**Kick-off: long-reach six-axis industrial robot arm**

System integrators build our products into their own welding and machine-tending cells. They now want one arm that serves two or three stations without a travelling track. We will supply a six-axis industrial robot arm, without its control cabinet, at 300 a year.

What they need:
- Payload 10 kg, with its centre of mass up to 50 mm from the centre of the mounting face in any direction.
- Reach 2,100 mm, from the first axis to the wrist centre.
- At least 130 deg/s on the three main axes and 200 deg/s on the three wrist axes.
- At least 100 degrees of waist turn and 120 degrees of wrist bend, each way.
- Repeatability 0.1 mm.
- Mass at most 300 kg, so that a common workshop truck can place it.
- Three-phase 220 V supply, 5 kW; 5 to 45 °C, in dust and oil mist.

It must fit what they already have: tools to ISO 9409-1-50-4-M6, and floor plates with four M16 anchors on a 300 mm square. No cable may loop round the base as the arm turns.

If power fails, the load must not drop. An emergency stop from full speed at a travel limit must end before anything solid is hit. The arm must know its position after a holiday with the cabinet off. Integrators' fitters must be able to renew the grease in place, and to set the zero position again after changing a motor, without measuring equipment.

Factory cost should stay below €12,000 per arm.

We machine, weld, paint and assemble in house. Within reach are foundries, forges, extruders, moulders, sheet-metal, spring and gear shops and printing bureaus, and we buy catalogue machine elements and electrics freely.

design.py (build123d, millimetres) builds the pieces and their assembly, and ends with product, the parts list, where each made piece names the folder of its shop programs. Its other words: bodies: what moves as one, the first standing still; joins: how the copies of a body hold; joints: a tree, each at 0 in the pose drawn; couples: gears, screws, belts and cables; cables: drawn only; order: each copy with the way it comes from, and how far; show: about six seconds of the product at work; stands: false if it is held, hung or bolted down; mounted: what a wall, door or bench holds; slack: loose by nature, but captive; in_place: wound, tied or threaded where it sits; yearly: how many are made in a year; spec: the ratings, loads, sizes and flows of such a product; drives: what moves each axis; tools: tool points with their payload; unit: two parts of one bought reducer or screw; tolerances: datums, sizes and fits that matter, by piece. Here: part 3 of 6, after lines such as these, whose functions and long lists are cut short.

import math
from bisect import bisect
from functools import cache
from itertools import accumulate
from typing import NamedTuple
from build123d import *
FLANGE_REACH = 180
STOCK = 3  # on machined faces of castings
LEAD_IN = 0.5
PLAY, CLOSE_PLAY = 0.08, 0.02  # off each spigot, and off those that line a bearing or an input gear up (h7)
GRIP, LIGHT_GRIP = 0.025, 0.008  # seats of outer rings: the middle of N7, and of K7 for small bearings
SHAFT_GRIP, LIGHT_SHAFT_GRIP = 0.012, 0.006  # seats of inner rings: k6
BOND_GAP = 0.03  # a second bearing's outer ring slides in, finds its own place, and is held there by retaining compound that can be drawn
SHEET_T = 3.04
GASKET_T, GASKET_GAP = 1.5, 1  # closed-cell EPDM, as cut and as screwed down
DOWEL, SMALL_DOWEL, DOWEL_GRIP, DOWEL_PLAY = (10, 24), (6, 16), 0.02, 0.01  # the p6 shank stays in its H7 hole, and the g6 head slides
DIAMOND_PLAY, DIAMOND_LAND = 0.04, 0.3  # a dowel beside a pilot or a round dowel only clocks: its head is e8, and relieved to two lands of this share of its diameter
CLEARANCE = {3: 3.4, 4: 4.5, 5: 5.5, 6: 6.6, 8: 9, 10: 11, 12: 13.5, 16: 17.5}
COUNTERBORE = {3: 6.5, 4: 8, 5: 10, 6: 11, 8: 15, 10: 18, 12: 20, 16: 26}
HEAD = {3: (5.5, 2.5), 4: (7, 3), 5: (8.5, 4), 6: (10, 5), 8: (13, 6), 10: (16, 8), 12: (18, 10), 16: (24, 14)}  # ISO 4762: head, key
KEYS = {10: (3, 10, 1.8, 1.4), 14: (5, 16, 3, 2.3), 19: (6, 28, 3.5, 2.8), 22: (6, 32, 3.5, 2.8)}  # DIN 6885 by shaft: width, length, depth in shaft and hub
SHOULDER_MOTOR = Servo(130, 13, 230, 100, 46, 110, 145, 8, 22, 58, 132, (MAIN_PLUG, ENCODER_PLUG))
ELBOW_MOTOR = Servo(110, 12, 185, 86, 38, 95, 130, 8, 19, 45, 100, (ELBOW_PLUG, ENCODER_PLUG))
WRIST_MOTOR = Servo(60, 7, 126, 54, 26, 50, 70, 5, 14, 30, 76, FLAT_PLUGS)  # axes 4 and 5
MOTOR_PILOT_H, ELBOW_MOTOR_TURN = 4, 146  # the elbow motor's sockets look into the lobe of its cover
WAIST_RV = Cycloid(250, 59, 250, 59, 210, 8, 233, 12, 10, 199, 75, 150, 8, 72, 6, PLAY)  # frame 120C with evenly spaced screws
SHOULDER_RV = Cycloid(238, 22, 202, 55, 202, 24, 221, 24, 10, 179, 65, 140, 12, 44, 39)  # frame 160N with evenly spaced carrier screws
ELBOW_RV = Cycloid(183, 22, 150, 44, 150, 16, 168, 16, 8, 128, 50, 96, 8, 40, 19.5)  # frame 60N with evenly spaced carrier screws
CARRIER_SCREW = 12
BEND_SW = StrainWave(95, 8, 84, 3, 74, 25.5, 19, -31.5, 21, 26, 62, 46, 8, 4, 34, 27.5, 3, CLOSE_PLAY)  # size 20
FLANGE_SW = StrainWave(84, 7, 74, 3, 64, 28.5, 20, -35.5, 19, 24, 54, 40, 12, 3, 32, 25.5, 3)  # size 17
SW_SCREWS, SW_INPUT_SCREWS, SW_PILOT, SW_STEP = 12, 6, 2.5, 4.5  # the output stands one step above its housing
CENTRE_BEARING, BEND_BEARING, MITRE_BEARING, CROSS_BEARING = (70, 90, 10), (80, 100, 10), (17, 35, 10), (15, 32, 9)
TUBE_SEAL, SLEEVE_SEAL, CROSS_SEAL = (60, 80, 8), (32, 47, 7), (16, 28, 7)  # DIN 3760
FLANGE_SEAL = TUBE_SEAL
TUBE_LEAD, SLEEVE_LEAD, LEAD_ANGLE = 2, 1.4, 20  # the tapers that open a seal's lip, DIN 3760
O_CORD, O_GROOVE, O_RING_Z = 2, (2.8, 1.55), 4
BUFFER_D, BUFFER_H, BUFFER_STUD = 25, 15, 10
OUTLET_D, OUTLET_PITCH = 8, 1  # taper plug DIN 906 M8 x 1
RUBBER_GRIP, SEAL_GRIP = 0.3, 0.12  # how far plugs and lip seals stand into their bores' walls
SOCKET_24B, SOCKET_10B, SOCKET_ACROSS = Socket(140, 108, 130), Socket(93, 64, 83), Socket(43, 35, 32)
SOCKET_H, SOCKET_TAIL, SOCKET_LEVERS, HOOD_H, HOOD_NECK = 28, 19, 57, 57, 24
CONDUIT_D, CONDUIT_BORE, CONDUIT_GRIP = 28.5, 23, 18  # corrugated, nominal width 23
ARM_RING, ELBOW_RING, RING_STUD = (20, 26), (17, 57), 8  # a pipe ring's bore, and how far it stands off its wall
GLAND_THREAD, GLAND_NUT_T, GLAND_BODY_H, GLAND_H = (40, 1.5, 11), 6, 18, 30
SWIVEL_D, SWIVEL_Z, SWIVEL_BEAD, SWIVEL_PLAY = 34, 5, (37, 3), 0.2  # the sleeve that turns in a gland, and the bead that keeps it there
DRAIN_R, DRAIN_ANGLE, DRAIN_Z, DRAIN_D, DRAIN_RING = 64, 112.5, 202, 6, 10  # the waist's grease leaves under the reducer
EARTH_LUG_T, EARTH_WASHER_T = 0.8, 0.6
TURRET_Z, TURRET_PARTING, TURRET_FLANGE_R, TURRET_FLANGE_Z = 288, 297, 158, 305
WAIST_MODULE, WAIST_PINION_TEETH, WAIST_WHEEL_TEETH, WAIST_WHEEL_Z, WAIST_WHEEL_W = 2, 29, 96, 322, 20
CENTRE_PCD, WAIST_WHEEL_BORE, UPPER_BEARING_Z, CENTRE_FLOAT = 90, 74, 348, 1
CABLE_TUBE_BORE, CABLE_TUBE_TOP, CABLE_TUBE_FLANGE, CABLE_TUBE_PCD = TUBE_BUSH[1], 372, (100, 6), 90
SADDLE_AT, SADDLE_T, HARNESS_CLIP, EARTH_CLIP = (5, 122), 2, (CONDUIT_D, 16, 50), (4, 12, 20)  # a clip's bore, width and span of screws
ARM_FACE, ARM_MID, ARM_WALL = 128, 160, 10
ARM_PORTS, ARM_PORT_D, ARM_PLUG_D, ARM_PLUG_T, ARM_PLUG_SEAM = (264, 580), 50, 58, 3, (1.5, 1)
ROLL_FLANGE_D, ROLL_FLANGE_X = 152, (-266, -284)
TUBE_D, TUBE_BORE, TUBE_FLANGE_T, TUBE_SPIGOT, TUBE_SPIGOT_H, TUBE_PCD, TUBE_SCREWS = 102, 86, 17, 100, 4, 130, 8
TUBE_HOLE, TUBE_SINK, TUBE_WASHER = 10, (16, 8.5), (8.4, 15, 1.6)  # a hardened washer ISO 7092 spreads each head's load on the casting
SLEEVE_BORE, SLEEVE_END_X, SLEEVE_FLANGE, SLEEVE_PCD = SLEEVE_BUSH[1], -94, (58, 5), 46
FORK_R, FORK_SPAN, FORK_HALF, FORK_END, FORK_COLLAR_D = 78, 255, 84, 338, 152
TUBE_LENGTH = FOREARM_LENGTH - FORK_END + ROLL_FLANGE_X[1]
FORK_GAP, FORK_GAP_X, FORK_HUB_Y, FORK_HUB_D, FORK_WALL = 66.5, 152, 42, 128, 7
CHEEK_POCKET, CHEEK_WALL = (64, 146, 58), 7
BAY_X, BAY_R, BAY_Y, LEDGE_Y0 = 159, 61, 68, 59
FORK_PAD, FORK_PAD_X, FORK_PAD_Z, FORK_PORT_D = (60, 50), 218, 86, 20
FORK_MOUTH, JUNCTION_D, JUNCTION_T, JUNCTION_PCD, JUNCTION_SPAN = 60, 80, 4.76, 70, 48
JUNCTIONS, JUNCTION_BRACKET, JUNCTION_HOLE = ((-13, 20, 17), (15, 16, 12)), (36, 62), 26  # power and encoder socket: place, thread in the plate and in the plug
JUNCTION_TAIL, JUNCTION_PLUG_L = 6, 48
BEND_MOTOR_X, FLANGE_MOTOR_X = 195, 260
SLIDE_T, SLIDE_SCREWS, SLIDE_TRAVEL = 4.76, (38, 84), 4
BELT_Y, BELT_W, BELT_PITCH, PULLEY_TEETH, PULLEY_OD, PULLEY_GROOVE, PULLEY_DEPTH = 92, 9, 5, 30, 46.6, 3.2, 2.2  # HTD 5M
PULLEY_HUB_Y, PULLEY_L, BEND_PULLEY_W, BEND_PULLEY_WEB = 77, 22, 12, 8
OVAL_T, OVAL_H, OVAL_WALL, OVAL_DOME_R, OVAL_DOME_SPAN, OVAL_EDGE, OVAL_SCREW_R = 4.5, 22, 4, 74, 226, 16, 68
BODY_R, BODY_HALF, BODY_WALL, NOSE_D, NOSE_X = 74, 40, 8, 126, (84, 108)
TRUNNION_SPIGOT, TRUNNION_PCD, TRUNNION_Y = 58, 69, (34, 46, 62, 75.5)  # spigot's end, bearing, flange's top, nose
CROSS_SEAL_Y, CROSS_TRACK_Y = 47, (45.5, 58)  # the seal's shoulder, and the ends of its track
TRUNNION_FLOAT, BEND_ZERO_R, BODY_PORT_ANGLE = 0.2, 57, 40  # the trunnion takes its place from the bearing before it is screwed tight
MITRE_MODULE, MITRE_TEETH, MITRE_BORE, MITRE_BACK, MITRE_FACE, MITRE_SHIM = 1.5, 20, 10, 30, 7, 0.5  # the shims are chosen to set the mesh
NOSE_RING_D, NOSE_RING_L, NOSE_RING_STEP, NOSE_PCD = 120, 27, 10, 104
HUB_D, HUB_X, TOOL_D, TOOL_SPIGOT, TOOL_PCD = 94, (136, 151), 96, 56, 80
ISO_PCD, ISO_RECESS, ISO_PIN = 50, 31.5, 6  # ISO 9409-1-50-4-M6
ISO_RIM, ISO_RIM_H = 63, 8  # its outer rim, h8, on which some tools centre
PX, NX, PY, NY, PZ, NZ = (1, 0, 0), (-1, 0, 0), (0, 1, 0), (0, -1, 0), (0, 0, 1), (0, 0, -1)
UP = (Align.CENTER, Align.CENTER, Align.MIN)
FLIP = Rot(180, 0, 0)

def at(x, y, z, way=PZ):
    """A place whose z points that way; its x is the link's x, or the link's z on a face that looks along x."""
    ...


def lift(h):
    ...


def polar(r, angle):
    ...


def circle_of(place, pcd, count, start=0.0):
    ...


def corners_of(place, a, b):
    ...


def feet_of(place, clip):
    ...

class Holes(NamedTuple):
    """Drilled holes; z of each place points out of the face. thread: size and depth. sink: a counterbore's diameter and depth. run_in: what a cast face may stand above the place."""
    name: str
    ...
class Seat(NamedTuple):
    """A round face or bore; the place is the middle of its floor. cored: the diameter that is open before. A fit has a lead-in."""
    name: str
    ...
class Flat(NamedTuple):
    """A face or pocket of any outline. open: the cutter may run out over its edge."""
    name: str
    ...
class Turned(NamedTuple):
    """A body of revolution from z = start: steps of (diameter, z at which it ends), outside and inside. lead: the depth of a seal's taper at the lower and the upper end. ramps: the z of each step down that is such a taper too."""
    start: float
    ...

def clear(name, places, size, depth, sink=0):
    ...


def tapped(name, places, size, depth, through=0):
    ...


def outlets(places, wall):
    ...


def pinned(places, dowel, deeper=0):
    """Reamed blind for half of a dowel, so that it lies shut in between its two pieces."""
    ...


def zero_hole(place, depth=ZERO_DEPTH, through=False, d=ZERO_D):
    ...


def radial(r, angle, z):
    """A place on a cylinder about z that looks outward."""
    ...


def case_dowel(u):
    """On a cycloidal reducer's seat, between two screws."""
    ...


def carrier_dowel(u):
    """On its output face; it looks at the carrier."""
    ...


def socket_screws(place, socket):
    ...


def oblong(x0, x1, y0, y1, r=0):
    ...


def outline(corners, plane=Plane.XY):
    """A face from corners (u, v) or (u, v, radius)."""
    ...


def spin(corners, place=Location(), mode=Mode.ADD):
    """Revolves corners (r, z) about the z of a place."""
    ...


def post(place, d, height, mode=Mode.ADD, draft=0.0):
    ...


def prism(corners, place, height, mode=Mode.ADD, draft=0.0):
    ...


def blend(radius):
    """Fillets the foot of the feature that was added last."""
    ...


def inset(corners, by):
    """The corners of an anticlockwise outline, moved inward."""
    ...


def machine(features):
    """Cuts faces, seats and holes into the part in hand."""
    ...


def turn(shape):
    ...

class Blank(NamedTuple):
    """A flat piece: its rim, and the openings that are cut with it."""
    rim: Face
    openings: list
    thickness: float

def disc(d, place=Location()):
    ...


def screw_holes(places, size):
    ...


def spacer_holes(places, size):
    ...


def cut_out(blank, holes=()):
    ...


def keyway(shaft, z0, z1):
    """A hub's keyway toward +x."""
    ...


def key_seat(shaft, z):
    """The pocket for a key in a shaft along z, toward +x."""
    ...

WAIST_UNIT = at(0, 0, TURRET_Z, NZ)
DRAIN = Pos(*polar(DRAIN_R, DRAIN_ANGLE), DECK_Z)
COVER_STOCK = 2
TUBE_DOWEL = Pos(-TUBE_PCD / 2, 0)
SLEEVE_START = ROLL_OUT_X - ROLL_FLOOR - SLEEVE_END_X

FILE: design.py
SLEEVE = Turned(SLEEVE_START, [(SLEEVE_SEAL[0], -10), (SLEEVE_SEAL[0] + 1.9, 0), SLEEVE_FLANGE], [(SLEEVE_BORE, SLEEVE_FLANGE[1])], (SLEEVE_LEAD, 0))
SLEEVE_CUTS = [clear("screws", circle_of(lift(SLEEVE_FLANGE[1]), SLEEVE_PCD, 4, 45), 4, SLEEVE_FLANGE[1])]


def make_cable_sleeve():
    with BuildPart() as part:
        turn(SLEEVE)
        machine(SLEEVE_CUTS)
    return part.part


TUBE_FLANGE_DRAFT = 2.4
TUBE_CUTS = [clear("flange screws", circle_of(back, TUBE_PCD, TUBE_SCREWS, 22.5), 8, TUBE_FLANGE_T)._replace(d=TUBE_HOLE, sink=TUBE_SINK, run_in=TUBE_FLANGE_DRAFT) for back in (lift(TUBE_FLANGE_T), lift(TUBE_LENGTH - TUBE_FLANGE_T) * FLIP)]
TUBE_DOWELS = pinned([TUBE_DOWEL * FLIP, TUBE_DOWEL * lift(TUBE_LENGTH)], SMALL_DOWEL)


def tube_profile(stock=0):
    """A flange and a spigot at each end; with stock, the casting."""
    ends = []
    for d in (ROLL_FLANGE_D, FORK_COLLAR_D):
        r, spigot = d / 2 + stock, (TUBE_SPIGOT - PLAY) / 2 + stock
        lean = 0.8 * stock
        ends.append([(TUBE_BORE / 2, -TUBE_SPIGOT_H - stock - lean / 3), (spigot - LEAD_IN, -TUBE_SPIGOT_H - stock), (spigot, LEAD_IN - TUBE_SPIGOT_H - stock), (spigot, -stock - lean), (r - LEAD_IN, -stock), (r, LEAD_IN - stock),
                     (r, TUBE_FLANGE_T - 1), (r - 1 - stock, TUBE_FLANGE_T), (TUBE_D / 2, TUBE_FLANGE_T + TUBE_FLANGE_DRAFT, 4)])
    return ends[0] + [(c[0], TUBE_LENGTH - c[1], *c[2:]) for c in ends[1][::-1]]


def make_forearm_tube():
    with BuildPart() as part:
        spin(tube_profile())
        machine([*TUBE_CUTS, TUBE_DOWELS])
    return part.part


# ---------------------------------------------------------------- wrist
def stadium(x0, x1, r):
    return oblong(x0 - r, x1 + r, -r, r, r - 0.01)


def cheek(y):
    """A place on the wrist axis that looks outward."""
    return at(0, y, 0, PY if y > 0 else NY)


BEND_OUT_Y = SW_PILOT - BODY_HALF
BEND_UNIT = at(0, BEND_OUT_Y - BEND_SW.out, 0, PY)
BEND_WEB_Y = BEND_OUT_Y - BEND_SW.out + BEND_SW.flange_t
FORK_BACK = at(FORK_END, 0, 0, PX)
JUNCTION_FACE = FORK_BACK * lift(-TUBE_SPIGOT_H - 1) * Rot(0, 0, 90)
JUNCTION_SCREWS = circle_of(Location(), JUNCTION_PCD, 4, 45)
BEND_ZERO = Pos(0, -BEND_ZERO_R)
OVAL_SCREWS = [Pos(-OVAL_SCREW_R, 0), Pos(FORK_SPAN / 2, OVAL_SCREW_R), Pos(FORK_SPAN / 2, -OVAL_SCREW_R), *(Pos(FORK_SPAN, 0) * Pos(*polar(OVAL_SCREW_R, a)) for a in (-50, 0, 50))]
SLIDES = [cheek(-BAY_Y) * Pos(BEND_MOTOR_X, 0), cheek(BAY_Y) * Pos(FLANGE_MOTOR_X, 0)]
BAY = [(BAY_X, -BAY_R, 8), (FORK_SPAN + BAY_R, -BAY_R, BAY_R - 0.01), (FORK_SPAN + BAY_R, BAY_R, BAY_R - 0.01), (BAY_X, BAY_R, 8)]
FORK_CUTS = [
    *(Flat("cover face", cheek(s * FORK_HALF), stadium(0, FORK_SPAN, FORK_R + 1), STOCK) for s in (-1, 1)),
    *(Flat("motor ledge", cheek(s * BAY_Y), BAY, FORK_HALF - BAY_Y, False) for s in (-1, 1)),
    Seat("reducer pocket", cheek(BEND_WEB_Y), BEND_SW.flange + 3, FORK_HALF + BEND_WEB_Y, BEND_SW.body - 2 * STOCK),
    Seat("reducer pilot", cheek(1 - FORK_HUB_Y), BEND_SW.body, 1 - FORK_HUB_Y - BEND_WEB_Y, BEND_SW.body - 2 * STOCK, True),
    Seat("bearing seat", cheek(TRUNNION_Y[1] - 0.5), BEND_BEARING[1] + BOND_GAP, FORK_HALF - TRUNNION_Y[1] + 0.5, BEND_BEARING[1] - 2 * STOCK, True),  # its shoulder stays clear of the bearing: the reducer locates the wrist
    Seat("tube face", FORK_BACK, FORK_COLLAR_D + 2, STOCK + 2, FORK_MOUTH),
    Seat("tube pilot", FORK_BACK * lift(-TUBE_SPIGOT_H - 1), TUBE_SPIGOT, TUBE_SPIGOT_H + 1, FORK_MOUTH, True),
    Seat("port face", at(FORK_PAD_X, 0, FORK_PAD_Z - 2), FORK_PORT_D + 10, 3),
    *(tapped("cover screws", [cheek(s * FORK_HALF) * p for p in OVAL_SCREWS], 4, 12) for s in (-1, 1)),
    *(tapped("slide screws", corners_of(p, *SLIDE_SCREWS), 5, BAY_Y - LEDGE_Y0, BAY_Y - LEDGE_Y0) for p in SLIDES),
    tapped("reducer screws", circle_of(cheek(BEND_WEB_Y), BEND_SW.pcd, SW_SCREWS), BEND_SW.screw, -BEND_WEB_Y - FORK_HUB_Y, -BEND_WEB_Y - FORK_HUB_Y),
    tapped("tube screws", circle_of(FORK_BACK, TUBE_PCD, TUBE_SCREWS, 22.5), 8, 17),
    pinned([FORK_BACK * TUBE_DOWEL], SMALL_DOWEL),
    tapped("junction screws", [JUNCTION_FACE * p for p in JUNCTION_SCREWS], 4, 9),
    zero_hole(cheek(FORK_HALF) * BEND_ZERO, FORK_HALF - FORK_HUB_Y, True),  # under the far cover
    Holes("tool port", [at(FORK_PAD_X, 0, FORK_PAD_Z - 2)], FORK_PORT_D, FORK_PAD_Z - 2 - (FORK_R - FORK_WALL - 1), True),
]


@cache
def fork_body():
    with BuildPart() as part:
        for way in (PY, NY):
            prism(stadium(0, FORK_SPAN, FORK_R + 0.5), at(0, 0, 0, way), FORK_HALF + STOCK, draft=1)
        r = FORK_COLLAR_D / 2
        spin([(0, FORK_SPAN - FORK_END), (r, FORK_SPAN - FORK_END), (r, STOCK), (0, STOCK + 2)], FORK_BACK)
        w, h = FORK_PAD
        pad = [(-h / 2, FORK_R - 6), (h / 2, FORK_R - 6), (h / 2, FORK_PAD_Z - 0.6, 2), (0, FORK_PAD_Z), (-h / 2, FORK_PAD_Z - 0.6, 2)]
        with BuildPart() as boss:
            prism(pad, at(FORK_PAD_X - w / 2, 0, 0, PX) * Rot(0, 0, -90), w)
            prism([(-w / 2, 0), (1 - w / 2, -h / 2, 8), (w / 2 - 1, -h / 2, 8), (w / 2, 0), (w / 2 - 1, h / 2, 8), (1 - w / 2, h / 2, 8)], Pos(FORK_PAD_X, 0), FORK_PAD_Z, Mode.INTERSECT)
        blend(5)
    return part.part


@cache
def fork_room():
    """The cored gap between the cheeks, their bores, and the motor bay with its windows."""
    side, half = FORK_HALF + STOCK, WRIST_MOTOR.frame / 2 + SLIDE_TRAVEL
    with BuildPart() as part:
        prism(oblong(-FORK_R - 20, FORK_GAP_X, -FORK_GAP, FORK_GAP, 6), lift(-FORK_R - 10), 2 * FORK_R + 20)
        for s in (-1, 1):
            post(cheek(s * FORK_HUB_Y), FORK_HUB_D, FORK_HALF, Mode.SUBTRACT)
            x0, x1, h = CHEEK_POCKET
            prism(oblong(x0, x1, -h, h, 12), cheek(s * (FORK_GAP + CHEEK_WALL)), side - FORK_GAP - CHEEK_WALL)
        post(cheek(1 - FORK_HUB_Y), BEND_SW.body - 2 * STOCK, side - FORK_HUB_Y + 1)
        post(cheek(BEND_WEB_Y - STOCK), BEND_SW.flange + 3 - 2 * STOCK, side + BEND_WEB_Y - STOCK)
        post(cheek(FORK_HUB_Y - 1), BEND_BEARING[1] - 2 * STOCK, side - FORK_HUB_Y + 1)
        r = FORK_R - FORK_WALL - 1
        prism([(BAY_X + 1, -r, 10), (FORK_SPAN + 57, -r, 58), (FORK_SPAN + 57, r, 58), (BAY_X + 1, r, 10)], at(0, LEDGE_Y0, 0, NY), 2 * LEDGE_Y0)
        prism(oblong(BEND_MOTOR_X - half + 1, FLANGE_MOTOR_X + half, -half, half, 4), at(0, BAY_Y + 5, 0, NY), 2 * BAY_Y + 10)
        for p in SLIDES:  # room for the leads' plugs to pass
            prism(oblong(-12, 12, -52, 52, 4), p * lift(LEDGE_Y0 - BAY_Y - 1), BAY_Y - LEDGE_Y0 + 6)
        for s in (-1, 1):
            prism(inset(BAY, STOCK), cheek(s * (BAY_Y + STOCK)), side - BAY_Y - STOCK)
        post(FORK_BACK * lift(-40), FORK_MOUTH, 40 + STOCK + 2)
    return part.part


def make_wrist_fork():
    with BuildPart() as part:
        add(fork_body())
        add(fork_room(), mode=Mode.SUBTRACT)
        machine(FORK_CUTS)
    return part.part


OVAL_CUTS = [
    Flat("rim", FLIP, stadium(0, FORK_SPAN, FORK_R), COVER_STOCK),
    *(Seat("screw notch", p * lift(OVAL_T), 13, OVAL_H - OVAL_T) for p in OVAL_SCREWS[:3]),
    clear("screws", [p * FLIP for p in [Pos(q.position.X, q.position.Y) for q in OVAL_SCREWS]], 4, OVAL_T),
]


@cache
def oval_body():
    with BuildPart() as part:
        prism(stadium(0, FORK_SPAN, FORK_R - 1), lift(-COVER_STOCK), OVAL_T + COVER_STOCK, draft=3)
        with BuildPart() as dome:
            prism(stadium(0, OVAL_DOME_SPAN, OVAL_DOME_R), lift(2), OVAL_H - 2, draft=3)
            fillet(dome.edges().group_by(Axis.Z)[-1], OVAL_EDGE)
    return part.part


@cache
def oval_room():
    with BuildPart() as part:
        prism(stadium(0, OVAL_DOME_SPAN, OVAL_DOME_R - OVAL_WALL + 0.2), lift(-COVER_STOCK), OVAL_H - OVAL_WALL + COVER_STOCK, draft=3)
        fillet(part.edges().group_by(Axis.Z)[-1], OVAL_EDGE - OVAL_WALL)
        for p in OVAL_SCREWS[:3]:  # bosses under the notches
            post(p * lift(-COVER_STOCK), 19, OVAL_H, Mode.SUBTRACT, -3)
    return part.part


def make_wrist_cover():
    with BuildPart() as part:
        add(oval_body())
        add(oval_room(), mode=Mode.SUBTRACT)
        machine(OVAL_CUTS)
    return part.part


OVAL_GASKET = Blank(outline(stadium(0, FORK_SPAN, FORK_R - 1)), [*spacer_holes(OVAL_SCREWS, 4), outline(stadium(0, OVAL_DOME_SPAN, BAY_R))], GASKET_T)


def make_wrist_gasket():
    return cut_out(OVAL_GASKET)


JUNCTION_POSTS = [Pos(0, s * JUNCTION_SPAN / 2) for s in (-1, 1)]
JUNCTION_PLATE = Blank(disc(JUNCTION_D), screw_holes(JUNCTION_POSTS, 5), JUNCTION_T)
JUNCTION_DRILLED = [clear("screws", [p * lift(JUNCTION_T) for p in JUNCTION_SCREWS], 4, JUNCTION_T), *(Holes("socket", [at(x, 0, JUNCTION_T)], d - 1, JUNCTION_T, True, (d, JUNCTION_T)) for x, d, _ in JUNCTIONS)]
WRIST_BRACKET = Blank(outline(oblong(-JUNCTION_BRACKET[0] / 2, JUNCTION_BRACKET[0] / 2, -JUNCTION_BRACKET[1] / 2, JUNCTION_BRACKET[1] / 2, 12)), [*screw_holes(JUNCTION_POSTS, 5), disc(JUNCTION_HOLE)], SHEET_T)


def make_junction_plate():
    return cut_out(JUNCTION_PLATE, JUNCTION_DRILLED)


def make_wrist_bracket():
    return cut_out(WRIST_BRACKET)


SLIDE_OUTLINE = [(-32, -34, 4), (-26, -50, 5), (26, -50, 5), (32, -34, 4), (32, 34, 4), (26, 50, 5), (-26, 50, 5), (-32, 34, 4)]
SLIDE_SLOTS = [oblong(p.position.X - 2.8 - SLIDE_TRAVEL / 2, p.position.X + 2.8 + SLIDE_TRAVEL / 2, p.position.Y - 2.8, p.position.Y + 2.8, 2.79) for p in corners_of(Location(), *SLIDE_SCREWS)]
SLIDE = Blank(outline(SLIDE_OUTLINE), [*map(outline, SLIDE_SLOTS), disc(WRIST_MOTOR.pilot + 0.3)], SLIDE_T)
SLIDE_THREADS = [tapped("motor screws", circle_of(lift(SLIDE_T), WRIST_MOTOR.pcd, 4, 45), WRIST_MOTOR.screw, SLIDE_T, SLIDE_T)]

def make_wrist_motor_plate():
    return cut_out(SLIDE, SLIDE_THREADS)


def pulley_grooves(z, width):
    with BuildSketch() as grooves:
        with PolarLocations(PULLEY_OD / 2 - PULLEY_DEPTH + 3, PULLEY_TEETH):
            SlotOverall(6, PULLEY_GROOVE)
    extrude(lift(z) * grooves.sketch, width, mode=Mode.SUBTRACT)


BEND_PULLEY = Turned(-5, [(41, -1), (PULLEY_OD, BEND_PULLEY_W - 1)], [(BEND_SW.input_d, 0), (BEND_SW.bore, BEND_PULLEY_WEB), (35, BEND_PULLEY_W - 1)])
BEND_PULLEY_CUTS = [clear("screws", circle_of(lift(BEND_PULLEY_WEB), BEND_SW.input_pcd, SW_INPUT_SCREWS), BEND_SW.input_screw, BEND_PULLEY_WEB)]


def make_bend_pulley():
    with BuildPart() as part:
        turn(BEND_PULLEY)
        machine(BEND_PULLEY_CUTS)
        pulley_grooves(-1, BEND_PULLEY_W)
    return part.part


FLANGE_UNIT = at(-NOSE_X[1], 0, 0, NX)
BODY_FLOOR_Y = BEND_OUT_Y + 8.5
BODY_CUTS = [
    *(Seat("side face", cheek(s * BODY_HALF), 94, STOCK, (s > 0) * (TRUNNION_SPIGOT - 2 * STOCK)) for s in (-1, 1)),
    Seat("output pilot", cheek(BEND_OUT_Y), BEND_SW.out_d, SW_PILOT, fit=True),
    Seat("trunnion pilot", cheek(BODY_HALF - 14), TRUNNION_SPIGOT, 14, TRUNNION_SPIGOT - 2 * STOCK, True),
    Seat("screw face", at(0, BODY_FLOOR_Y, 0, PY), 56, 2),
    Seat("nose face", FLANGE_UNIT, NOSE_D + 2, STOCK + 2, FLANGE_SW.body - 2 * STOCK),
    Seat("reducer pilot", FLANGE_UNIT * lift(-FLANGE_SW.depth - 2), FLANGE_SW.body, FLANGE_SW.depth + 2, FLANGE_SW.body - 2 * STOCK, True),
    clear("output screws", circle_of(cheek(BEND_OUT_Y), BEND_SW.out_pcd, BEND_SW.out_screws), BEND_SW.out_screw, BODY_FLOOR_Y - BEND_OUT_Y),
    tapped("trunnion screws", circle_of(cheek(BODY_HALF), TRUNNION_PCD, 6, 30), 5, 12, 12),
    tapped("reducer screws", circle_of(FLANGE_UNIT, FLANGE_SW.pcd, SW_SCREWS), FLANGE_SW.screw, 8),
    tapped("nose ring screws", circle_of(FLANGE_UNIT, NOSE_PCD, 6, 30), 4, 10),
]
BODY_NIPPLE, BODY_OUTLET = (at(0, 0, 0, PY) * radial(BODY_R, s * BODY_PORT_ANGLE, 0) for s in (1, -1))  # between the cheeks
BODY_DRILLED = [
    tapped("grease inlet", [BODY_NIPPLE], 6, BODY_WALL + 1, BODY_WALL + 1), outlets([BODY_OUTLET], BODY_WALL + 1),
    zero_hole(cheek(BODY_HALF - 2) * BEND_ZERO, 6), zero_hole(FLANGE_UNIT * radial(NOSE_D / 2, 90, -16.5)),
]


@cache
def wrist_body_body():
    side, r = BODY_HALF - 2, NOSE_D / 2
    with BuildPart() as part:
        spin([(0, -BODY_HALF - STOCK), (45, -BODY_HALF - STOCK), (46, -side), (BODY_R - 1, -side, 8), (BODY_R, 0), (BODY_R - 1, side, 8), (46, side), (45, BODY_HALF + STOCK), (0, BODY_HALF + STOCK)], at(0, 0, 0, PY))
        with BuildPart() as neck:
            spin([(0, 20), (r + 2, 20), (r - 1, NOSE_X[0] + 4), (0, NOSE_X[0] + 4)], at(0, 0, 0, NX))
            Box(4 * BODY_R, 2 * side - 2, 4 * BODY_R, mode=Mode.INTERSECT)
        spin([(0, NOSE_X[0] - 1.5), (r, NOSE_X[0], 4), (r, NOSE_X[1] + STOCK), (0, NOSE_X[1] + STOCK + 2)], at(0, 0, 0, NX))
    return part.part


@cache
def wrist_body_room():
    hole, r = TRUNNION_SPIGOT / 2 - STOCK, BODY_R - BODY_WALL
    with BuildPart() as part:
        spin([(0, BODY_FLOOR_Y + 2), (r, BODY_FLOOR_Y + 2, 6), (r, BODY_HALF - 12, 6), (hole, BODY_HALF - 12), (hole, BODY_HALF + STOCK), (0, BODY_HALF + STOCK)], at(0, 0, 0, PY))
        spin([(0, 30), (24, 30), (24, 56), (FLANGE_SW.body / 2 - STOCK, 64), (FLANGE_SW.body / 2 - STOCK, NOSE_X[1] + STOCK + 2), (0, NOSE_X[1] + STOCK + 2)], at(0, 0, 0, NX))
    return part.part


def make_wrist_body():
    with BuildPart() as part:
        add(wrist_body_body())
        add(wrist_body_room(), mode=Mode.SUBTRACT)
        machine(BODY_CUTS + BODY_DRILLED)
    return part.part


TRUNNION = Turned(TRUNNION_Y[0], [(TRUNNION_SPIGOT - TRUNNION_FLOAT, BODY_HALF), (BEND_BEARING[0] + SHAFT_GRIP, TRUNNION_Y[1] + BEND_BEARING[2]), (86, TRUNNION_Y[2]), (44, TRUNNION_Y[3])],
                  [(MITRE_BEARING[1] - LIGHT_GRIP, TRUNNION_Y[0] + MITRE_BEARING[2]), (CROSS_SEAL[1] - 3, CROSS_SEAL_Y), (CROSS_SEAL[1], TRUNNION_Y[3] - CROSS_BEARING[2]), (CROSS_BEARING[1] - LIGHT_GRIP, TRUNNION_Y[3])])
TRUNNION_CUTS = [clear("screws", circle_of(lift(TRUNNION_Y[2]), TRUNNION_PCD, 6, 30), 5, TRUNNION_Y[2] - BODY_HALF)]


def make_wrist_trunnion():
    with BuildPart() as part:
        turn(TRUNNION)
        machine(TRUNNION_CUTS)
    return part.part


MITRE_KEY_Z, PULLEY_KEY_Y = MITRE_BACK - 9, PULLEY_HUB_Y + 10
# It grows thinner toward the pulley by tapers: no bearing passes over the seal's track with a grip, and the lip meets no edge.
CROSS_JOURNALS = [(MITRE_BEARING[0] + LIGHT_SHAFT_GRIP, CROSS_TRACK_Y[0]), (CROSS_SEAL[0], CROSS_TRACK_Y[1]), (CROSS_BEARING[0] + LIGHT_SHAFT_GRIP, TRUNNION_Y[3])]
CROSS_SHAFT = Turned(MITRE_BACK - 17, [(MITRE_BORE - 0.01, MITRE_BACK + MITRE_SHIM), (21, TRUNNION_Y[0]), *CROSS_JOURNALS, (WRIST_MOTOR.shaft - 0.01, PULLEY_HUB_Y + PULLEY_L - 1)], ramps=[y for _, y in CROSS_JOURNALS])
CROSS_SHAFT_CUTS = [key_seat(MITRE_BORE, MITRE_KEY_Z), key_seat(WRIST_MOTOR.shaft, PULLEY_KEY_Y)]


def make_cross_shaft():
    with BuildPart() as part:
        turn(CROSS_SHAFT)
        machine(CROSS_SHAFT_CUTS)
    return part.part


INPUT_END = NOSE_X[1] + FLANGE_SW.input_z
INPUT_SHAFT = Turned(MITRE_BACK - 17, [(MITRE_BORE - 0.01, MITRE_BACK + MITRE_SHIM), (16, INPUT_END - 6), (38, INPUT_END + 3)], [(0, INPUT_END), (FLANGE_SW.input_d, INPUT_END + 3)])
INPUT_SHAFT_CUTS = [key_seat(MITRE_BORE, MITRE_KEY_Z), clear("screws", circle_of(lift(INPUT_END), FLANGE_SW.input_pcd, SW_INPUT_SCREWS), FLANGE_SW.input_screw, 6)]


def make_flange_input_shaft():
    with BuildPart() as part:
        turn(INPUT_SHAFT)
        machine(INPUT_SHAFT_CUTS)
    return part.part


NOSE_SINK = 9
NOSE_RING = Turned(0, [(NOSE_D + 2, NOSE_RING_STEP - 3), (NOSE_D - 3, NOSE_RING_STEP + 4), (NOSE_RING_D, NOSE_RING_L)], [(FLANGE_SW.flange, 12), (FLANGE_SW.body + 6, NOSE_RING_L - FLANGE_SEAL[2] - 0.5), (FLANGE_SEAL[1], NOSE_RING_L)])
NOSE_RING_CUTS = [clear("screws", circle_of(lift(NOSE_RING_L), NOSE_PCD, 6, 30), 4, NOSE_RING_L, NOSE_SINK)]


def make_nose_ring():
    with BuildPart() as part:
        turn(NOSE_RING)
        machine(NOSE_RING_CUTS)
    return part.part


HUB_START = NOSE_X[1] + FLANGE_SW.out
HUB_NECK, HUB_L = (x - HUB_START for x in HUB_X)
HUB_SINK = 4
TOOL_DOWEL = Rot(0, 0, 30) * Pos(TOOL_PCD / 2, 0)
HUB = Turned(-SW_PILOT, [(FLANGE_SEAL[0], HUB_NECK), (HUB_D, HUB_L)], [(FLANGE_SW.out_d, 0), (0, HUB_L - 4), (TOOL_SPIGOT, HUB_L)])
HUB_CUTS = [
    clear("output screws", circle_of(lift(HUB_L - 4), FLANGE_SW.out_pcd, FLANGE_SW.out_screws), FLANGE_SW.out_screw, HUB_L - 4, HUB_SINK),
    tapped("flange screws", circle_of(lift(HUB_L), TOOL_PCD, 6), 5, HUB_L - HUB_NECK, HUB_L - HUB_NECK),
    pinned([TOOL_DOWEL * lift(HUB_L)], SMALL_DOWEL),
]


def make_output_hub():
    with BuildPart() as part:
        turn(HUB)
        machine(HUB_CUTS)
    return part.part


TOOL_T, TOOL_SINK = FLANGE_REACH - HUB_X[1], 6
TOOL_STEP = TOOL_T - ISO_RIM_H  # the shoulder round the rim, in which the flange's own screws are sunk
TOOL_FLANGE = Turned(-3.5, [(TOOL_SPIGOT - PLAY, 0), (TOOL_D, TOOL_STEP), (ISO_RIM - CLOSE_PLAY, TOOL_T)], [(20, TOOL_T - 6), (ISO_RECESS, TOOL_T)])
TOOL_CUTS = [
    clear("flange screws", circle_of(lift(TOOL_STEP), TOOL_PCD, 6), 5, TOOL_STEP, TOOL_SINK),
    tapped("tool screws", circle_of(lift(TOOL_T), ISO_PCD, 4, 45), 6, 12),
    Holes("tool pin", circle_of(lift(TOOL_T), ISO_PCD, 1), ISO_PIN, 10, reamed=True),
]
TOOL_DRILLED = [pinned([TOOL_DOWEL * FLIP], SMALL_DOWEL), zero_hole(radial(TOOL_D / 2, 90, 8))]


def make_tool_flange():
    with BuildPart() as part:
        turn(TOOL_FLANGE)
        machine(TOOL_CUTS + TOOL_DRILLED)
    return part.part


# ---------------------------------------------------------------- bought parts
@cache
def make_screw(size, length):
    """ISO 4762; the origin is under the head."""
    head, key = HEAD[size]
    with BuildPart() as part:
        spin([(0, -length), (0.44 * size, -length), (size / 2, 0.06 * size - length), (size / 2, 0), (head / 2, 0), (head / 2, 0.9 * size), (head / 2 - 0.09 * size, size), (0, size)])
        with BuildSketch(Plane.XY.offset(size)):
            RegularPolygon(key / 2, 6, major_radius=False)
        extrude(amount=-0.55 * size, mode=Mode.SUBTRACT)
    return part.part


def dowel_profile(d, length, play):
    """The origin is its middle, and its head looks up."""
    r, head, end = (d + DOWEL_GRIP) / 2, (d - play) / 2, 0.2 * d
    return [(0, -length / 2), (r - 0.27 * end, -length / 2), (r, end - length / 2), (r, -0.5), (r - 0.3, -0.5), (r - 0.3, 0.5), (head, 0.5), (head, length / 2 - end), (head - 0.27 * end, length / 2), (0, length / 2)]


@cache
def make_dowel(d, length):
    with BuildPart() as part:
        spin(dowel_profile(d, length, DOWEL_PLAY))
    return part.part


@cache
def make_diamond_dowel(d, length):
    """Its x points to the pilot or round dowel that it works with."""
    land = DIAMOND_LAND * d / 2
    flank = math.sqrt((d / 2) ** 2 - land**2)
    with BuildPart() as part:
        spin(dowel_profile(d, length, DIAMOND_PLAY))
        for s in (-1, 1):
            prism([(s * x, y) for x, y in ((land, d), (land, flank), (0.3 * d, 0), (land, -flank), (land, -d), (d, -d), (d, d))], Location(), length / 2, Mode.SUBTRACT)
    return part.part


def make_grease_plug():
    with BuildPart() as part:
        post(FLIP, OUTLET_D, OUTLET_D)
        with BuildSketch():
            RegularPolygon(2, 6, major_radius=False)
        extrude(amount=-4, mode=Mode.SUBTRACT)
    return part.part


def make_grease_nipple():
    with BuildPart() as part:
        with BuildSketch():
            RegularPolygon(3.5, 6, major_radius=False)
        extrude(amount=3)
        spin([(0.8, -5.5), (3, -5.5), (3, 0), (2.2, 0), (2.2, 5.5), (3.25, 7.5), (2, 10), (0.8, 10)])
    return part.part


def make_buffer():
    with BuildPart() as part:
        spin([(0, -BUFFER_STUD), (3, -BUFFER_STUD), (3, 0), (BUFFER_D / 2, 0), (BUFFER_D / 2, BUFFER_H, 2), (0, BUFFER_H)])
    return part.part


@cache
def make_key(shaft):
    """DIN 6885 A, lying on z = 0."""
    width, length, _, _ = KEYS[shaft]
    with BuildPart() as part:
        with BuildSketch():
            SlotOverall(length - 0.04, width - 0.02)
        extrude(amount=width)
    return part.part


@cache
def make_bearing_ring(bore, outside, width, outer):
    # balls, cage and seals are one with the outer ring
    split = bore + 0.32 * (outside - bore)
    with BuildPart() as part:
        if outer:
            recess = (outside - 0.25 * (outside - bore)) / 2
            spin([(split / 2 + 0.03, 0.4), (recess, 0.4), (recess, 0), (outside / 2, 0, 0.3), (outside / 2, width, 0.3), (recess, width), (recess, width - 0.4), (split / 2 + 0.03, width - 0.4)])
        else:
            spin([(bore / 2, 0, 0.3), (split / 2, 0), (split / 2, width), (bore / 2, width, 0.3)])
    return part.part


@cache
def make_lip_seal(shaft, outside, width):
    """The air side lies on z = 0."""
    r, h = shaft / 2, (outside - shaft) / 2 + SEAL_GRIP
    case = [(0.93, 0), (1, 0.1), (1, 0.9), (0.93, 1), (0.76, 1), (0.72, 0.95), (0.72, 0.28)]
    lip = [(0.3, 0.28), (0.25, 0.42), (0.3, 0.56), (0.4, 0.62), (0.4, 0.8), (0.3, 0.95), (0.23, 0.95), (0, 0.72), (0.205, 0.28), (0.22, 0)]
    with BuildPart() as part:
        spin([(r + a * h, b * width) for a, b in case] + [(r + a * width, b * width) for a, b in lip])
    return part.part


@cache
def make_o_ring(middle):
    with BuildPart() as part:
        Torus(middle / 2, O_CORD / 2)
    return part.part


def o_groove(place, middle):
    """A groove in the face that looks along the place's z."""
    width, depth = O_GROOVE
    spin(oblong((middle - width) / 2, (middle + width) / 2, -depth, 0), place, Mode.SUBTRACT)


def pilot_ring(u):
    return u.pilot - 2 * O_GROOVE[1] + O_CORD


def carrier_ring(u):
    """It lies inside the screws, so that no hole passes it by; at the waist it seals on the cable tube's flange."""
    return u.bore + 6 if u is WAIST_RV else u.out_pcd - 26


def o_ring_in(place):
    return place * lift(O_CORD / 2 - O_GROOVE[1])


def servo_sockets(m):
    """Power and brake on the frame, the encoder on the cap; x lies across the motor."""
    return [p * Rot(0, 0, 90) for p in (at(m.frame / 2 + 0.09 * m.frame, 0, m.socket_z, PX), at(m.cap_d / 2 + 4, 0, m.length - m.cap_l / 2, PX))]


def plug_outline(plug):
    half = (plug.length or plug.width) / 2
    return oblong(-half, half, -plug.width / 2, plug.width / 2, 2)


def plug_screws(plug, place=Location()):
    return Holes("plug screws", [place * Pos(s * (plug.length / 2 - 3), s * (plug.width / 2 - 3)) for s in (-1, 1)], plug.thread, 4.5)


def plug_outlet(plug):
    """Where its lead leaves."""
    return at(plug.length / 2, 0, plug.height / 2, PX) if plug.length else at(0.95 * plug.width, 0, plug.height - 0.4 * plug.width, PX)


@cache
def make_servo(m):
    """Frame with stator and brake, and the encoder cap. The flange lies on z = 0, the shaft points down, the sockets to +x."""
    half, notch, back = m.frame / 2, polar(min(m.pcd, 1.12 * m.frame) / 2, 45)[0] - 0.95 * m.screw, m.length - m.cap_l
    with BuildPart() as part:
        with BuildSketch(Plane.XY.offset(m.flange_t)):
            RectangleRounded(m.frame, m.frame, 4)
            with GridLocations(2 * (notch + half / 2), 2 * (notch + half / 2), 2, 2):  # channels over the screws
                RectangleRounded(half, half, m.screw * 0.7, mode=Mode.SUBTRACT)
            if m.frame > 100:
                with Locations(*((x * m.frame, s * half) for x in (-0.26, -0.21, -0.16, 0.16, 0.21, 0.26) for s in (-1, 1))):  # cooling grooves
                    Rectangle(2.5, 4, mode=Mode.SUBTRACT)
        extrude(amount=back - m.flange_t)
        prism(oblong(-half, half, -half, half, 0.06 * m.frame), Location(), m.flange_t)
        post(FLIP, m.pilot - CLOSE_PLAY, MOTOR_PILOT_H)
        chamfer(part.edges().group_by(Axis.Z)[0], LEAD_IN)
        spin([(0, back), (m.cap_d / 2, back), (m.cap_d / 2 - 1, m.length, 2), (0, m.length)])
        if m.frame > 100:
            for p in circle_of(lift(back), m.cap_d + 10, 4, 45):  # ears of the cap, and the heads of its screws
                post(p, 13, 0.4 * m.cap_l)
                post(p * lift(0.4 * m.cap_l), HEAD[4][0], 4)
                prism([polar(HEAD[4][1] / math.sqrt(3), 60 * k) for k in range(6)], p * lift(0.4 * m.cap_l + 2), 2, Mode.SUBTRACT)
            o_groove(FLIP, m.pilot + 6)
        for socket, plug in zip(servo_sockets(m), m.plugs):
            prism(plug_outline(plug), socket * lift(-0.12 * m.frame), 0.12 * m.frame)
            if plug.length:
                machine([plug_screws(plug, socket)])
            else:
                post(socket, plug.thread, 0.35 * plug.width)
        machine([clear("screws", circle_of(lift(m.flange_t), m.pcd, 4, 45), m.screw, m.flange_t)])
        spin([(0, -MOTOR_PILOT_H), (m.shaft / 2 + 1.55, -MOTOR_PILOT_H), *((r + 0.05 + 0.45 * (r > m.shaft), z) for r, z in rotor_drum(m, 0.5)), (0, back + 0.5)], mode=Mode.SUBTRACT)
    return part.part


def rotor_drum(m, gap=0.0):
    """Journal, magnet drum, and the rear journal through the brake."""
    journal, drum, back = m.shaft / 2 + 1.5, 0.28 * m.frame, m.length - m.cap_l
    return [(journal, 0.13 * back - gap), (drum, 0.13 * back - gap), (drum, 0.68 * back + gap), (journal, 0.68 * back + gap), (journal, back + gap)]


def servo_key(m):
    return key_seat(m.shaft, KEYS[m.shaft][1] / 2 + 4 - m.shaft_l)


def end_screw(m):
    return 8 if m.shaft > 19 else 6 if m.shaft > 14 else 5


@cache
def make_servo_rotor(m):
    with BuildPart() as part:
        spin([(0, -m.shaft_l), (m.shaft / 2 - 0.51, -m.shaft_l), (m.shaft / 2 - 0.01, 0.5 - m.shaft_l), (m.shaft / 2 - 0.01, -MOTOR_PILOT_H), (m.shaft / 2 + 1.5, -MOTOR_PILOT_H), *rotor_drum(m), (0, m.length - m.cap_l)])
        machine([servo_key(m), Holes("end screw", [at(0, 0, -m.shaft_l, NZ)], end_screw(m), 2.4 * end_screw(m))])
    return part.part


@cache
def make_motor_plug(plug):
    w, h = plug.width, plug.height
    with BuildPart() as part:
        if plug.length:
            prism(plug_outline(plug), Location(), h)
            for p in plug_screws(plug).places:
                post(p * FLIP, plug.thread, 3.5)
        else:
            spin([(0, 0.35 * w), (plug.thread / 2, 0.35 * w), (plug.thread / 2, 0), (w / 2, 0), (w / 2, 0.5 * w, 1), (0.41 * w, 0.5 * w), (0.41 * w, h, 0.2 * w), (0, h)])
            post(plug_outlet(plug) * FLIP, 0.66 * w, 0.95 * w)
    return part.part


def main_bearings(u):
    """Bore, outside and width of the angular pair, and where each begins."""
    return (u.carrier - 16, u.carrier + 4, 14), (u.body_l - 26, 4 - u.pilot_l)


@cache
def make_cycloid_case(u):
    """The pin ring. It seats on z = 0, with its pilot below and the output above."""
    (_, race, width), starts = main_bearings(u)
    with BuildPart() as part:
        steps = [(u.pilot - u.play, 0), (u.flange, u.flange_t), (u.body, u.body_l)]
        turn(Turned(-u.pilot_l, steps[: 2 if u.body == u.flange else 3], [(u.carrier + 1, u.body_l)]))
        for z in starts:
            post(lift(z), race, width, Mode.SUBTRACT)
        machine([clear("screws", circle_of(lift(u.flange_t), u.pcd, u.screws), u.screw, u.flange_t), pinned([case_dowel(u) * FLIP], SMALL_DOWEL)])
        spin(oblong(u.pilot / 2 - O_GROOVE[1], u.pilot, -O_RING_Z - O_GROOVE[0] / 2, -O_RING_Z + O_GROOVE[0] / 2), mode=Mode.SUBTRACT)
    return part.part


def carrier_threads(u):
    holes = [Holes("output", circle_of(lift(u.out), u.out_pcd, u.out_screws), CARRIER_SCREW, 22)]
    return holes + [Holes("tube", circle_of(lift(u.out), CABLE_TUBE_PCD, 4, 45), 5, 12)] * (u is WAIST_RV)


@cache
def make_cycloid_carrier(u):
    # carrier, cranks, cycloid discs and output seal are one solid
    (race, _, width), starts = main_bearings(u)
    with BuildPart() as part:
        turn(Turned(-u.tail, [(u.carrier - PLAY, u.out)], [(u.bore, u.out)]))
        for z in starts:
            spin(oblong(race / 2, u.carrier, z, z + width), mode=Mode.SUBTRACT)
        if u is WAIST_RV:
            post(lift(-u.tail), CENTRE_BEARING[1] - GRIP, CENTRE_BEARING[2], Mode.SUBTRACT)
            post(lift(-u.tail), CENTRE_BEARING[1] - 6, CENTRE_BEARING[2] + 2, Mode.SUBTRACT)  # the shoulder touches the outer ring only
            post(WAIST_UNIT.inverse() * DRAIN, DRAIN_D, u.out + u.tail, Mode.SUBTRACT)
        machine([*carrier_threads(u), pinned([carrier_dowel(u) * FLIP], DOWEL)])
        o_groove(lift(u.out), carrier_ring(u))
    return part.part


@cache
def make_main_bearing(u):
    # both rings and the balls are one solid that rides with the case
    (bore, outside, width), _ = main_bearings(u)
    with BuildPart() as part:
        spin([(bore / 2 + 0.05, 0.05, 1), (outside / 2, 0.05, 1), (outside / 2, width - 0.05, 1), (bore / 2 + 0.05, width - 0.05, 1)])
    return part.part


CENTRE_JOURNAL = CENTRE_BEARING[0] + SHAFT_GRIP
CENTRE_SHAFT = Turned(TURRET_Z - 34, [(CENTRE_JOURNAL, TURRET_Z + 6), (76, WAIST_WHEEL_Z - 14), (106, WAIST_WHEEL_Z), (WAIST_WHEEL_BORE - 0.02, UPPER_BEARING_Z), (CENTRE_JOURNAL, UPPER_BEARING_Z + CENTRE_BEARING[2] - 0.5)],
                      [(TUBE_SEAL[0] + 3, UPPER_BEARING_Z + CENTRE_BEARING[2] - 0.5)])
CENTRE_THREADS = [Holes("wheel", circle_of(lift(WAIST_WHEEL_Z), CENTRE_PCD, 6), 6, 14)]


def make_centre_shaft():
    # the reducer's hollow input pinion, sold with it; without its teeth
    with BuildPart() as part:
        turn(CENTRE_SHAFT)
        machine(CENTRE_THREADS)
    return part.part


INPUT_GEARS = {SHOULDER_MOTOR: (SHOULDER_RV, 42), ELBOW_MOTOR: (ELBOW_RV, 84)}  # reducer, length beyond the motor's shaft
INPUT_WEB = 12


@cache
def make_input_gear(m):
    # the reducer's input gear, along the motor's shaft from its end outward; without its teeth
    unit, length = INPUT_GEARS[m]
    sleeve = m.shaft_l - 10
    with BuildPart() as part:
        turn(Turned(-sleeve, [(unit.bore - 6, length - 16), (unit.bore - 2, length)], [(m.shaft, 0), (CLEARANCE[end_screw(m)], INPUT_WEB), (COUNTERBORE[end_screw(m)], length)]))
        keyway(m.shaft, -sleeve, -2)
    return part.part


@cache
def make_wave_housing(u):
    """It seats on z = 0, with the output above and the input below."""
    with BuildPart() as part:
        turn(Turned(-u.depth, [(u.body - u.play, 0), (u.flange - PLAY, u.flange_t), (u.body - u.play, u.out - SW_STEP)], [(u.shaft + 0.9, 2), (u.out_d + 0.9, u.out - SW_STEP)]))
        machine([clear("screws", circle_of(lift(u.flange_t), u.pcd, SW_SCREWS), u.screw, u.flange_t)])
    return part.part


def wave_output_threads(u):
    return [Holes("output", circle_of(lift(u.out), u.out_pcd, u.out_screws), u.out_screw, 2.2 * u.out_screw)]


def wave_input_threads(u):
    return [Holes("input", circle_of(lift(u.input_z) * FLIP, u.input_pcd, SW_INPUT_SCREWS), u.input_screw, 5.4)]


@cache
def make_wave_output(u):
    with BuildPart() as part:
        turn(Turned(2.3, [(u.out_d - u.play, u.out)], [(u.shaft + 0.9, u.out - 4), (u.shaft + 5, u.out)]))
        machine(wave_output_threads(u))
    return part.part


@cache
def make_wave_input(u):
    with BuildPart() as part:
        turn(Turned(u.input_z, [(u.input_d - PLAY, -u.depth - 0.4), (u.shaft, u.out - 5)], [(u.bore, u.out - 5)]))
        machine(wave_input_threads(u))
    return part.part


def make_mitre_gear():
    """Straight bevel teeth at 45 degrees; the origin is the cones' apex, the hub lies toward +z."""
    m, cone = MITRE_MODULE, MITRE_MODULE * MITRE_TEETH / math.sqrt(2)
    on_cone = lambda along, out: ((along + out) / math.sqrt(2), (along - out) / math.sqrt(2))
    toe = 1 - MITRE_FACE / cone
    base = cone * math.cos(math.radians(20))
    involute = lambda r: math.tan(a := math.acos(min(base / r, 1))) - a

    def gap(size):
        flank = []
        for out in (-1.25 * m, -0.5 * m, 0, 0.5 * m, 1.2 * m):
            half = math.sqrt(2) * ((math.pi / 2 + 0.12) * m / 2 / cone - involute(cone) + involute(cone + out))
            flank.append((*on_cone(cone * size, out * size), math.degrees(half)))
        return Wire.make_polygon([(*polar(r, s * a), z) for s in (1, -1) for r, z, a in flank[::s]])

    with BuildPart() as part:
        heel_root, toe_root = on_cone(cone, -2 * m), on_cone(cone * toe, -1.6 * m)
        spin([(MITRE_BORE / 2, toe_root[1]), toe_root, on_cone(cone * toe, m * toe), on_cone(cone, m), heel_root, (12, heel_root[1] + 1), (12, MITRE_BACK), (MITRE_BORE / 2, MITRE_BACK)])
        tool = Solid.make_loft([gap(toe - 0.06), gap(1.06)], True)
        add([Rot(0, 0, (k + 0.5) * 360 / MITRE_TEETH) * tool for k in range(MITRE_TEETH)], mode=Mode.SUBTRACT)
        keyway(MITRE_BORE, 0, MITRE_BACK)
        machine([MITRE_THREAD])
    return part.part


MITRE_THREAD = Holes("set screw", [at(0, 12, MITRE_BACK - 5, PY)], 4, 8)
PULLEY_THREAD = Holes("set screw", [at(0, 15, 4, PY)], 4, 9)


def make_set_screw():
    """ISO 4026 M4 x 6; the origin is the middle of its top."""
    with BuildPart() as part:
        spin([(0, -6), (1.55, -6), (2, -5.5), (2, 0), (0, 0)])
        with BuildSketch():
            RegularPolygon(1, 6, major_radius=False)
        extrude(amount=-2.5, mode=Mode.SUBTRACT)
    return part.part


def make_pulley(flanged):
    """The motors' pulleys have flanges; the driven ones have none, so that a belt slides on from the side."""
    low, rim, flange = BELT_Y - PULLEY_HUB_Y - BELT_W / 2 - 2.5, PULLEY_OD / 2, 1.5 * flanged
    with BuildPart() as part:
        spin([(WRIST_MOTOR.shaft / 2, 0), (15, 0), (15, low), (rim, low), (rim, PULLEY_L), (WRIST_MOTOR.shaft / 2, PULLEY_L)])
        pulley_grooves(low + flange, PULLEY_L - low - 2 * flange)
        for z in (low, PULLEY_L - flange) if flanged else ():
            spin(oblong(15, rim + 2.2, z, z + flange))
        keyway(WRIST_MOTOR.shaft, 0, PULLEY_L)
        machine([PULLEY_THREAD])
    return part.part


def make_belt(centres):
    """Round two equal pulleys, at the origin and at x = centres."""
    r = PULLEY_TEETH * BELT_PITCH / (2 * math.pi)
    half = centres + math.pi * r

    def along(s, h):
        side, s = (1, s) if s < half else (-1, s - half)
        x, y = (s, r + h) if s < centres else (centres + (r + h) * math.sin(t := (s - centres) / r), (r + h) * math.cos(t))
        return (x, y) if side > 0 else (centres - x, -y)

    tooth = [(-1.55, -0.6), (-1.1, -2.2), (0, -2.6), (1.1, -2.2), (1.55, -0.6)]
    inside = [along((k + 0.5) * BELT_PITCH + u, h) for k in range(round(2 * half / BELT_PITCH)) for u, h in tooth]
    with BuildPart() as part:
        back = outline(stadium(0, centres, r + 1.2)).outer_wire()
        add(Solid.extrude(lift(-BELT_W / 2) * Face(back, [Wire.make_polygon(inside)]), (0, 0, BELT_W)))
    return part.part


@cache
def make_shim(bore, outside, thickness):
    with BuildPart() as part:
        spin(oblong(bore / 2 + 0.05, outside / 2, 0, thickness))
    return part.part


def make_arm_plug():
    with BuildPart() as part:
        spin([(0, 0), (ARM_PLUG_D / 2, 0, 1), (ARM_PLUG_D / 2, ARM_PLUG_T), (ARM_PORT_D / 2 + RUBBER_GRIP, ARM_PLUG_T), (ARM_PORT_D / 2 + RUBBER_GRIP, ARM_WALL - 1), (ARM_PORT_D / 2 - 1, ARM_WALL), (ARM_PORT_D / 2 - 4, ARM_WALL), (ARM_PORT_D / 2 - 4, ARM_PLUG_T), (0, ARM_PLUG_T)])
        Box(ARM_PORT_D - 4, *ARM_PLUG_SEAM, align=UP, mode=Mode.SUBTRACT)
    return part.part


def grip_holes(leads, top, depth):
    """A split insert has a hole for each lead, which it grips; its slits are left out."""
    return [Holes("lead", [at(x, y, top)], d, depth) for d, x, y in leads]


def make_grommet(hole, leads):
    groove, lip = hole / 2 + RUBBER_GRIP, hole / 2 + 1.5
    with BuildPart() as part:
        spin([(0, -3), (groove - 1, -3), (lip, 0), (groove, 0), (groove, SHEET_T), (lip + 2, SHEET_T), (lip + 2, SHEET_T + 6, 2), (0, SHEET_T + 6)])
        machine(grip_holes(leads, SHEET_T + 6, SHEET_T + 9))
    return part.part


def make_cable_entry(bore, depth, leads):
    """A split rubber plug for a bore; its flange lies on z = 0."""
    r = bore / 2 + RUBBER_GRIP
    with BuildPart() as part:
        spin([(0, -depth), (r - 1.3, -depth), (r, 1.5 - depth), (r, 0), (r + 2, 0), (r + 2, 3, 1.5), (0, 3)])
        machine(grip_holes(leads, 3, depth + 3))
    return part.part


def hexagon(across, height):
    with BuildSketch() as sketch:
        RegularPolygon(across / 2, 6, major_radius=False)
    extrude(sketch.sketch, height)


def make_conduit_gland():
    """The body of a swivel gland; the leads pass it freely. Its shoulder lies on z = 0."""
    (d, _, length), (bead, bead_h), bore = GLAND_THREAD, SWIVEL_BEAD, CONDUIT_BORE / 2 + 2
    race, groove, floor, roof = (SWIVEL_D + SWIVEL_PLAY) / 2, (bead + SWIVEL_PLAY) / 2, SWIVEL_Z - SWIVEL_PLAY / 2, SWIVEL_Z + bead_h + SWIVEL_PLAY / 2
    with BuildPart() as part:
        hexagon(d + 6, 6)
        post(Location(), d, 6, Mode.SUBTRACT)
        spin([(bore, -length, 4), (d / 2, -length), (d / 2, 0), (d / 2 + 2, 0), (d / 2 + 2, GLAND_BODY_H, 2), (race, GLAND_BODY_H), (race, roof), (groove, roof), (groove, floor), (bore, floor)])
    return part.part


def make_gland_swivel():
    """It holds the conduit's end, and stands still with it while the gland turns."""
    (bead, bead_h), seat = SWIVEL_BEAD, GLAND_H - CONDUIT_GRIP
    with BuildPart() as part:
        spin([(CONDUIT_BORE / 2, SWIVEL_Z, 2), (bead / 2, SWIVEL_Z), (bead / 2, SWIVEL_Z + bead_h), (SWIVEL_D / 2, SWIVEL_Z + bead_h), (SWIVEL_D / 2, GLAND_H, 1),
              (CONDUIT_D / 2, GLAND_H), (CONDUIT_D / 2, seat), (CONDUIT_BORE / 2, seat)])
    return part.part


def make_gland_nut():
    with BuildPart() as part:
        hexagon(GLAND_THREAD[0] + 6, GLAND_NUT_T)
        post(Location(), GLAND_THREAD[0], GLAND_NUT_T, Mode.SUBTRACT)
    return part.part


@cache
def make_pipe_ring(bore, stand):
    """A lined, hinged ring on a stud; the wall is at z = 0, and what it holds runs along x."""
    with BuildPart() as part:
        post(lift(-RING_STUD), RING_STUD, RING_STUD + stand)
        post(at(-8, 0, stand, PX), bore + 6, 16)
        post(at(-8, 0, stand, PX), bore, 16, Mode.SUBTRACT)
    return part.part


@cache
def make_bush(bore, outside, length, flange, thickness):
    """It lines a tube's mouth, where the leads rub; the flange lies on z = 0."""
    r, low = outside / 2 + 0.04, thickness - length
    with BuildPart() as part:
        spin([(bore / 2, low), (r - LEAD_IN, low), (r, low + 1), (r, 0), (flange / 2, 0), (flange / 2, thickness), (bore / 2, thickness, thickness)])
    return part.part


def make_saddle(clip):
    """A lined pipe clip with two feet; what it holds runs along y."""
    r, width, end = clip[0] / 2, clip[1], clip[2] / 2 + 6
    with BuildPart() as part:
        prism(oblong(-end, end, -width / 2, width / 2, 3), Location(), SADDLE_T)
        for half, mode in ((r + SADDLE_T, Mode.ADD), (r, Mode.SUBTRACT)):
            prism([(-half, 0), (half, 0), (half, r + half, half - 0.01), (-half, r + half, half - 0.01)], at(0, width / 2, 0, NY), width, mode)
        machine([clear("screws", feet_of(lift(SADDLE_T), clip), 5, SADDLE_T)])
    return part.part


def make_port_plug():
    with BuildPart() as part:
        spin([(0, -8), (FORK_PORT_D / 2 - 1, -8), (FORK_PORT_D / 2 + RUBBER_GRIP, -7), (FORK_PORT_D / 2 + RUBBER_GRIP, 0), (FORK_PORT_D / 2 + 3, 0), (FORK_PORT_D / 2 + 3, 1.5), (0, 1.5)])
    return part.part


def lever_pegs(socket, z):
    return [at(i * (SOCKET_ACROSS.length / 2 - 2), j * (socket.cutout / 2 - 10), z, (i, 0, 0)) for i in (-1, 1) for j in (-1, 1)]


@cache
def make_socket(socket):
    """A heavy-duty bulkhead housing with its insert and four locking levers; the terminals stand behind the wall."""
    w, h, half = SOCKET_ACROSS.length, socket.length, socket.cutout / 2
    with BuildPart() as part:
        prism(oblong(-w / 2, w / 2, -h / 2, h / 2, 5), Location(), 4)
        prism(oblong(-w / 2 + 1, w / 2 - 1, -half - 4, half + 4, 4), Location(), SOCKET_H)
        prism(oblong(-17, 17, -half, half, 2), lift(12), SOCKET_H, Mode.SUBTRACT)
        prism(oblong(-14, 14, 6 - half, half - 6, 2), lift(-SOCKET_TAIL), SOCKET_TAIL + 22)
        for peg in lever_pegs(socket, 14):
            reach = SOCKET_LEVERS / 2 - abs(peg.position.X)
            post(peg, 6, reach - 1)
            prism(oblong(-7, SOCKET_H - 1, -8, 8, 5), peg * lift(reach - 2), 2)
        with Locations(lift(22)), GridLocations(9, 9, 2, int(socket.cutout // 12)):
            Hole(1.5, 6)
        machine([clear("screws", socket_screws(lift(4), socket), 4, 4)])
    return part.part


def make_hood(socket):
    """It stands on its socket, under the levers; its neck holds the conduit."""
    w, half, top = SOCKET_ACROSS.length / 2, socket.cutout / 2, SOCKET_H + HOOD_H
    with BuildPart() as part:
        prism(oblong(-w, w, -half - 4.5, half + 4.5, 5), lift(SOCKET_H), HOOD_H)
        fillet(part.edges().group_by(Axis.Z)[-1], 2)
        prism(oblong(-16.8, 16.8, 0.2 - half, half - 0.2, 2), lift(22.2), SOCKET_H - 22.2)
        for peg in lever_pegs(socket, SOCKET_H + 7):
            post(peg, 5, SOCKET_LEVERS / 2 - 2.1 - abs(peg.position.X))
        post(lift(top), CONDUIT_D + 8, HOOD_NECK)
        post(lift(top + HOOD_NECK) * FLIP, CONDUIT_D, CONDUIT_GRIP, Mode.SUBTRACT)
    return part.part


def make_junction_socket(k):
    """It screws into the plate, whose face is at z = 0."""
    _, d, nose = JUNCTIONS[k]
    with BuildPart() as part:
        hexagon(d + 2, 3)
        post(FLIP, d, JUNCTION_T + JUNCTION_TAIL)
        post(lift(3), nose, 8)
    return part.part


def make_junction_plug(k):
    """Straight, with a gland for its lead."""
    _, d, nose = JUNCTIONS[k]
    with BuildPart() as part:
        spin([(0, 8), (nose / 2, 8), (nose / 2, 0), (d / 2, 0), (d / 2, 16), (d / 2 - 1.5, 17), (d / 2 - 1.5, JUNCTION_PLUG_L, 2), (0, JUNCTION_PLUG_L)])
    return part.part

def make_earth_lug():
    with BuildPart() as part:
        post(Location(), 9.5, EARTH_LUG_T)
        prism(oblong(0, 9, -2, 2), Location(), EARTH_LUG_T)
        post(at(8, 0, 2.5, PX), 4.6, 9)
        post(Location(), 5.3, EARTH_LUG_T, Mode.SUBTRACT)
    return part.part


def make_earth_washer():
    with BuildPart() as part:
        with BuildSketch():
            Circle(5)
            Circle(2.65, mode=Mode.SUBTRACT)
            with PolarLocations(5, 10):
                Rectangle(2.4, 0.8, mode=Mode.SUBTRACT)
        extrude(amount=EARTH_WASHER_T)
    return part.part


def standoff_threads(size, height):
    """Tapped from both ends, or through if it is short."""
    return Holes("ends", [lift(height), FLIP], size, 2 * size) if height > 4 * size else Holes("ends", [lift(height)], size, height)


@cache
def make_standoff(size, height):
    with BuildPart() as part:
        hexagon({3: 5.5, 5: 8}[size], height)
        machine([standoff_threads(size, height)])
    return part.part
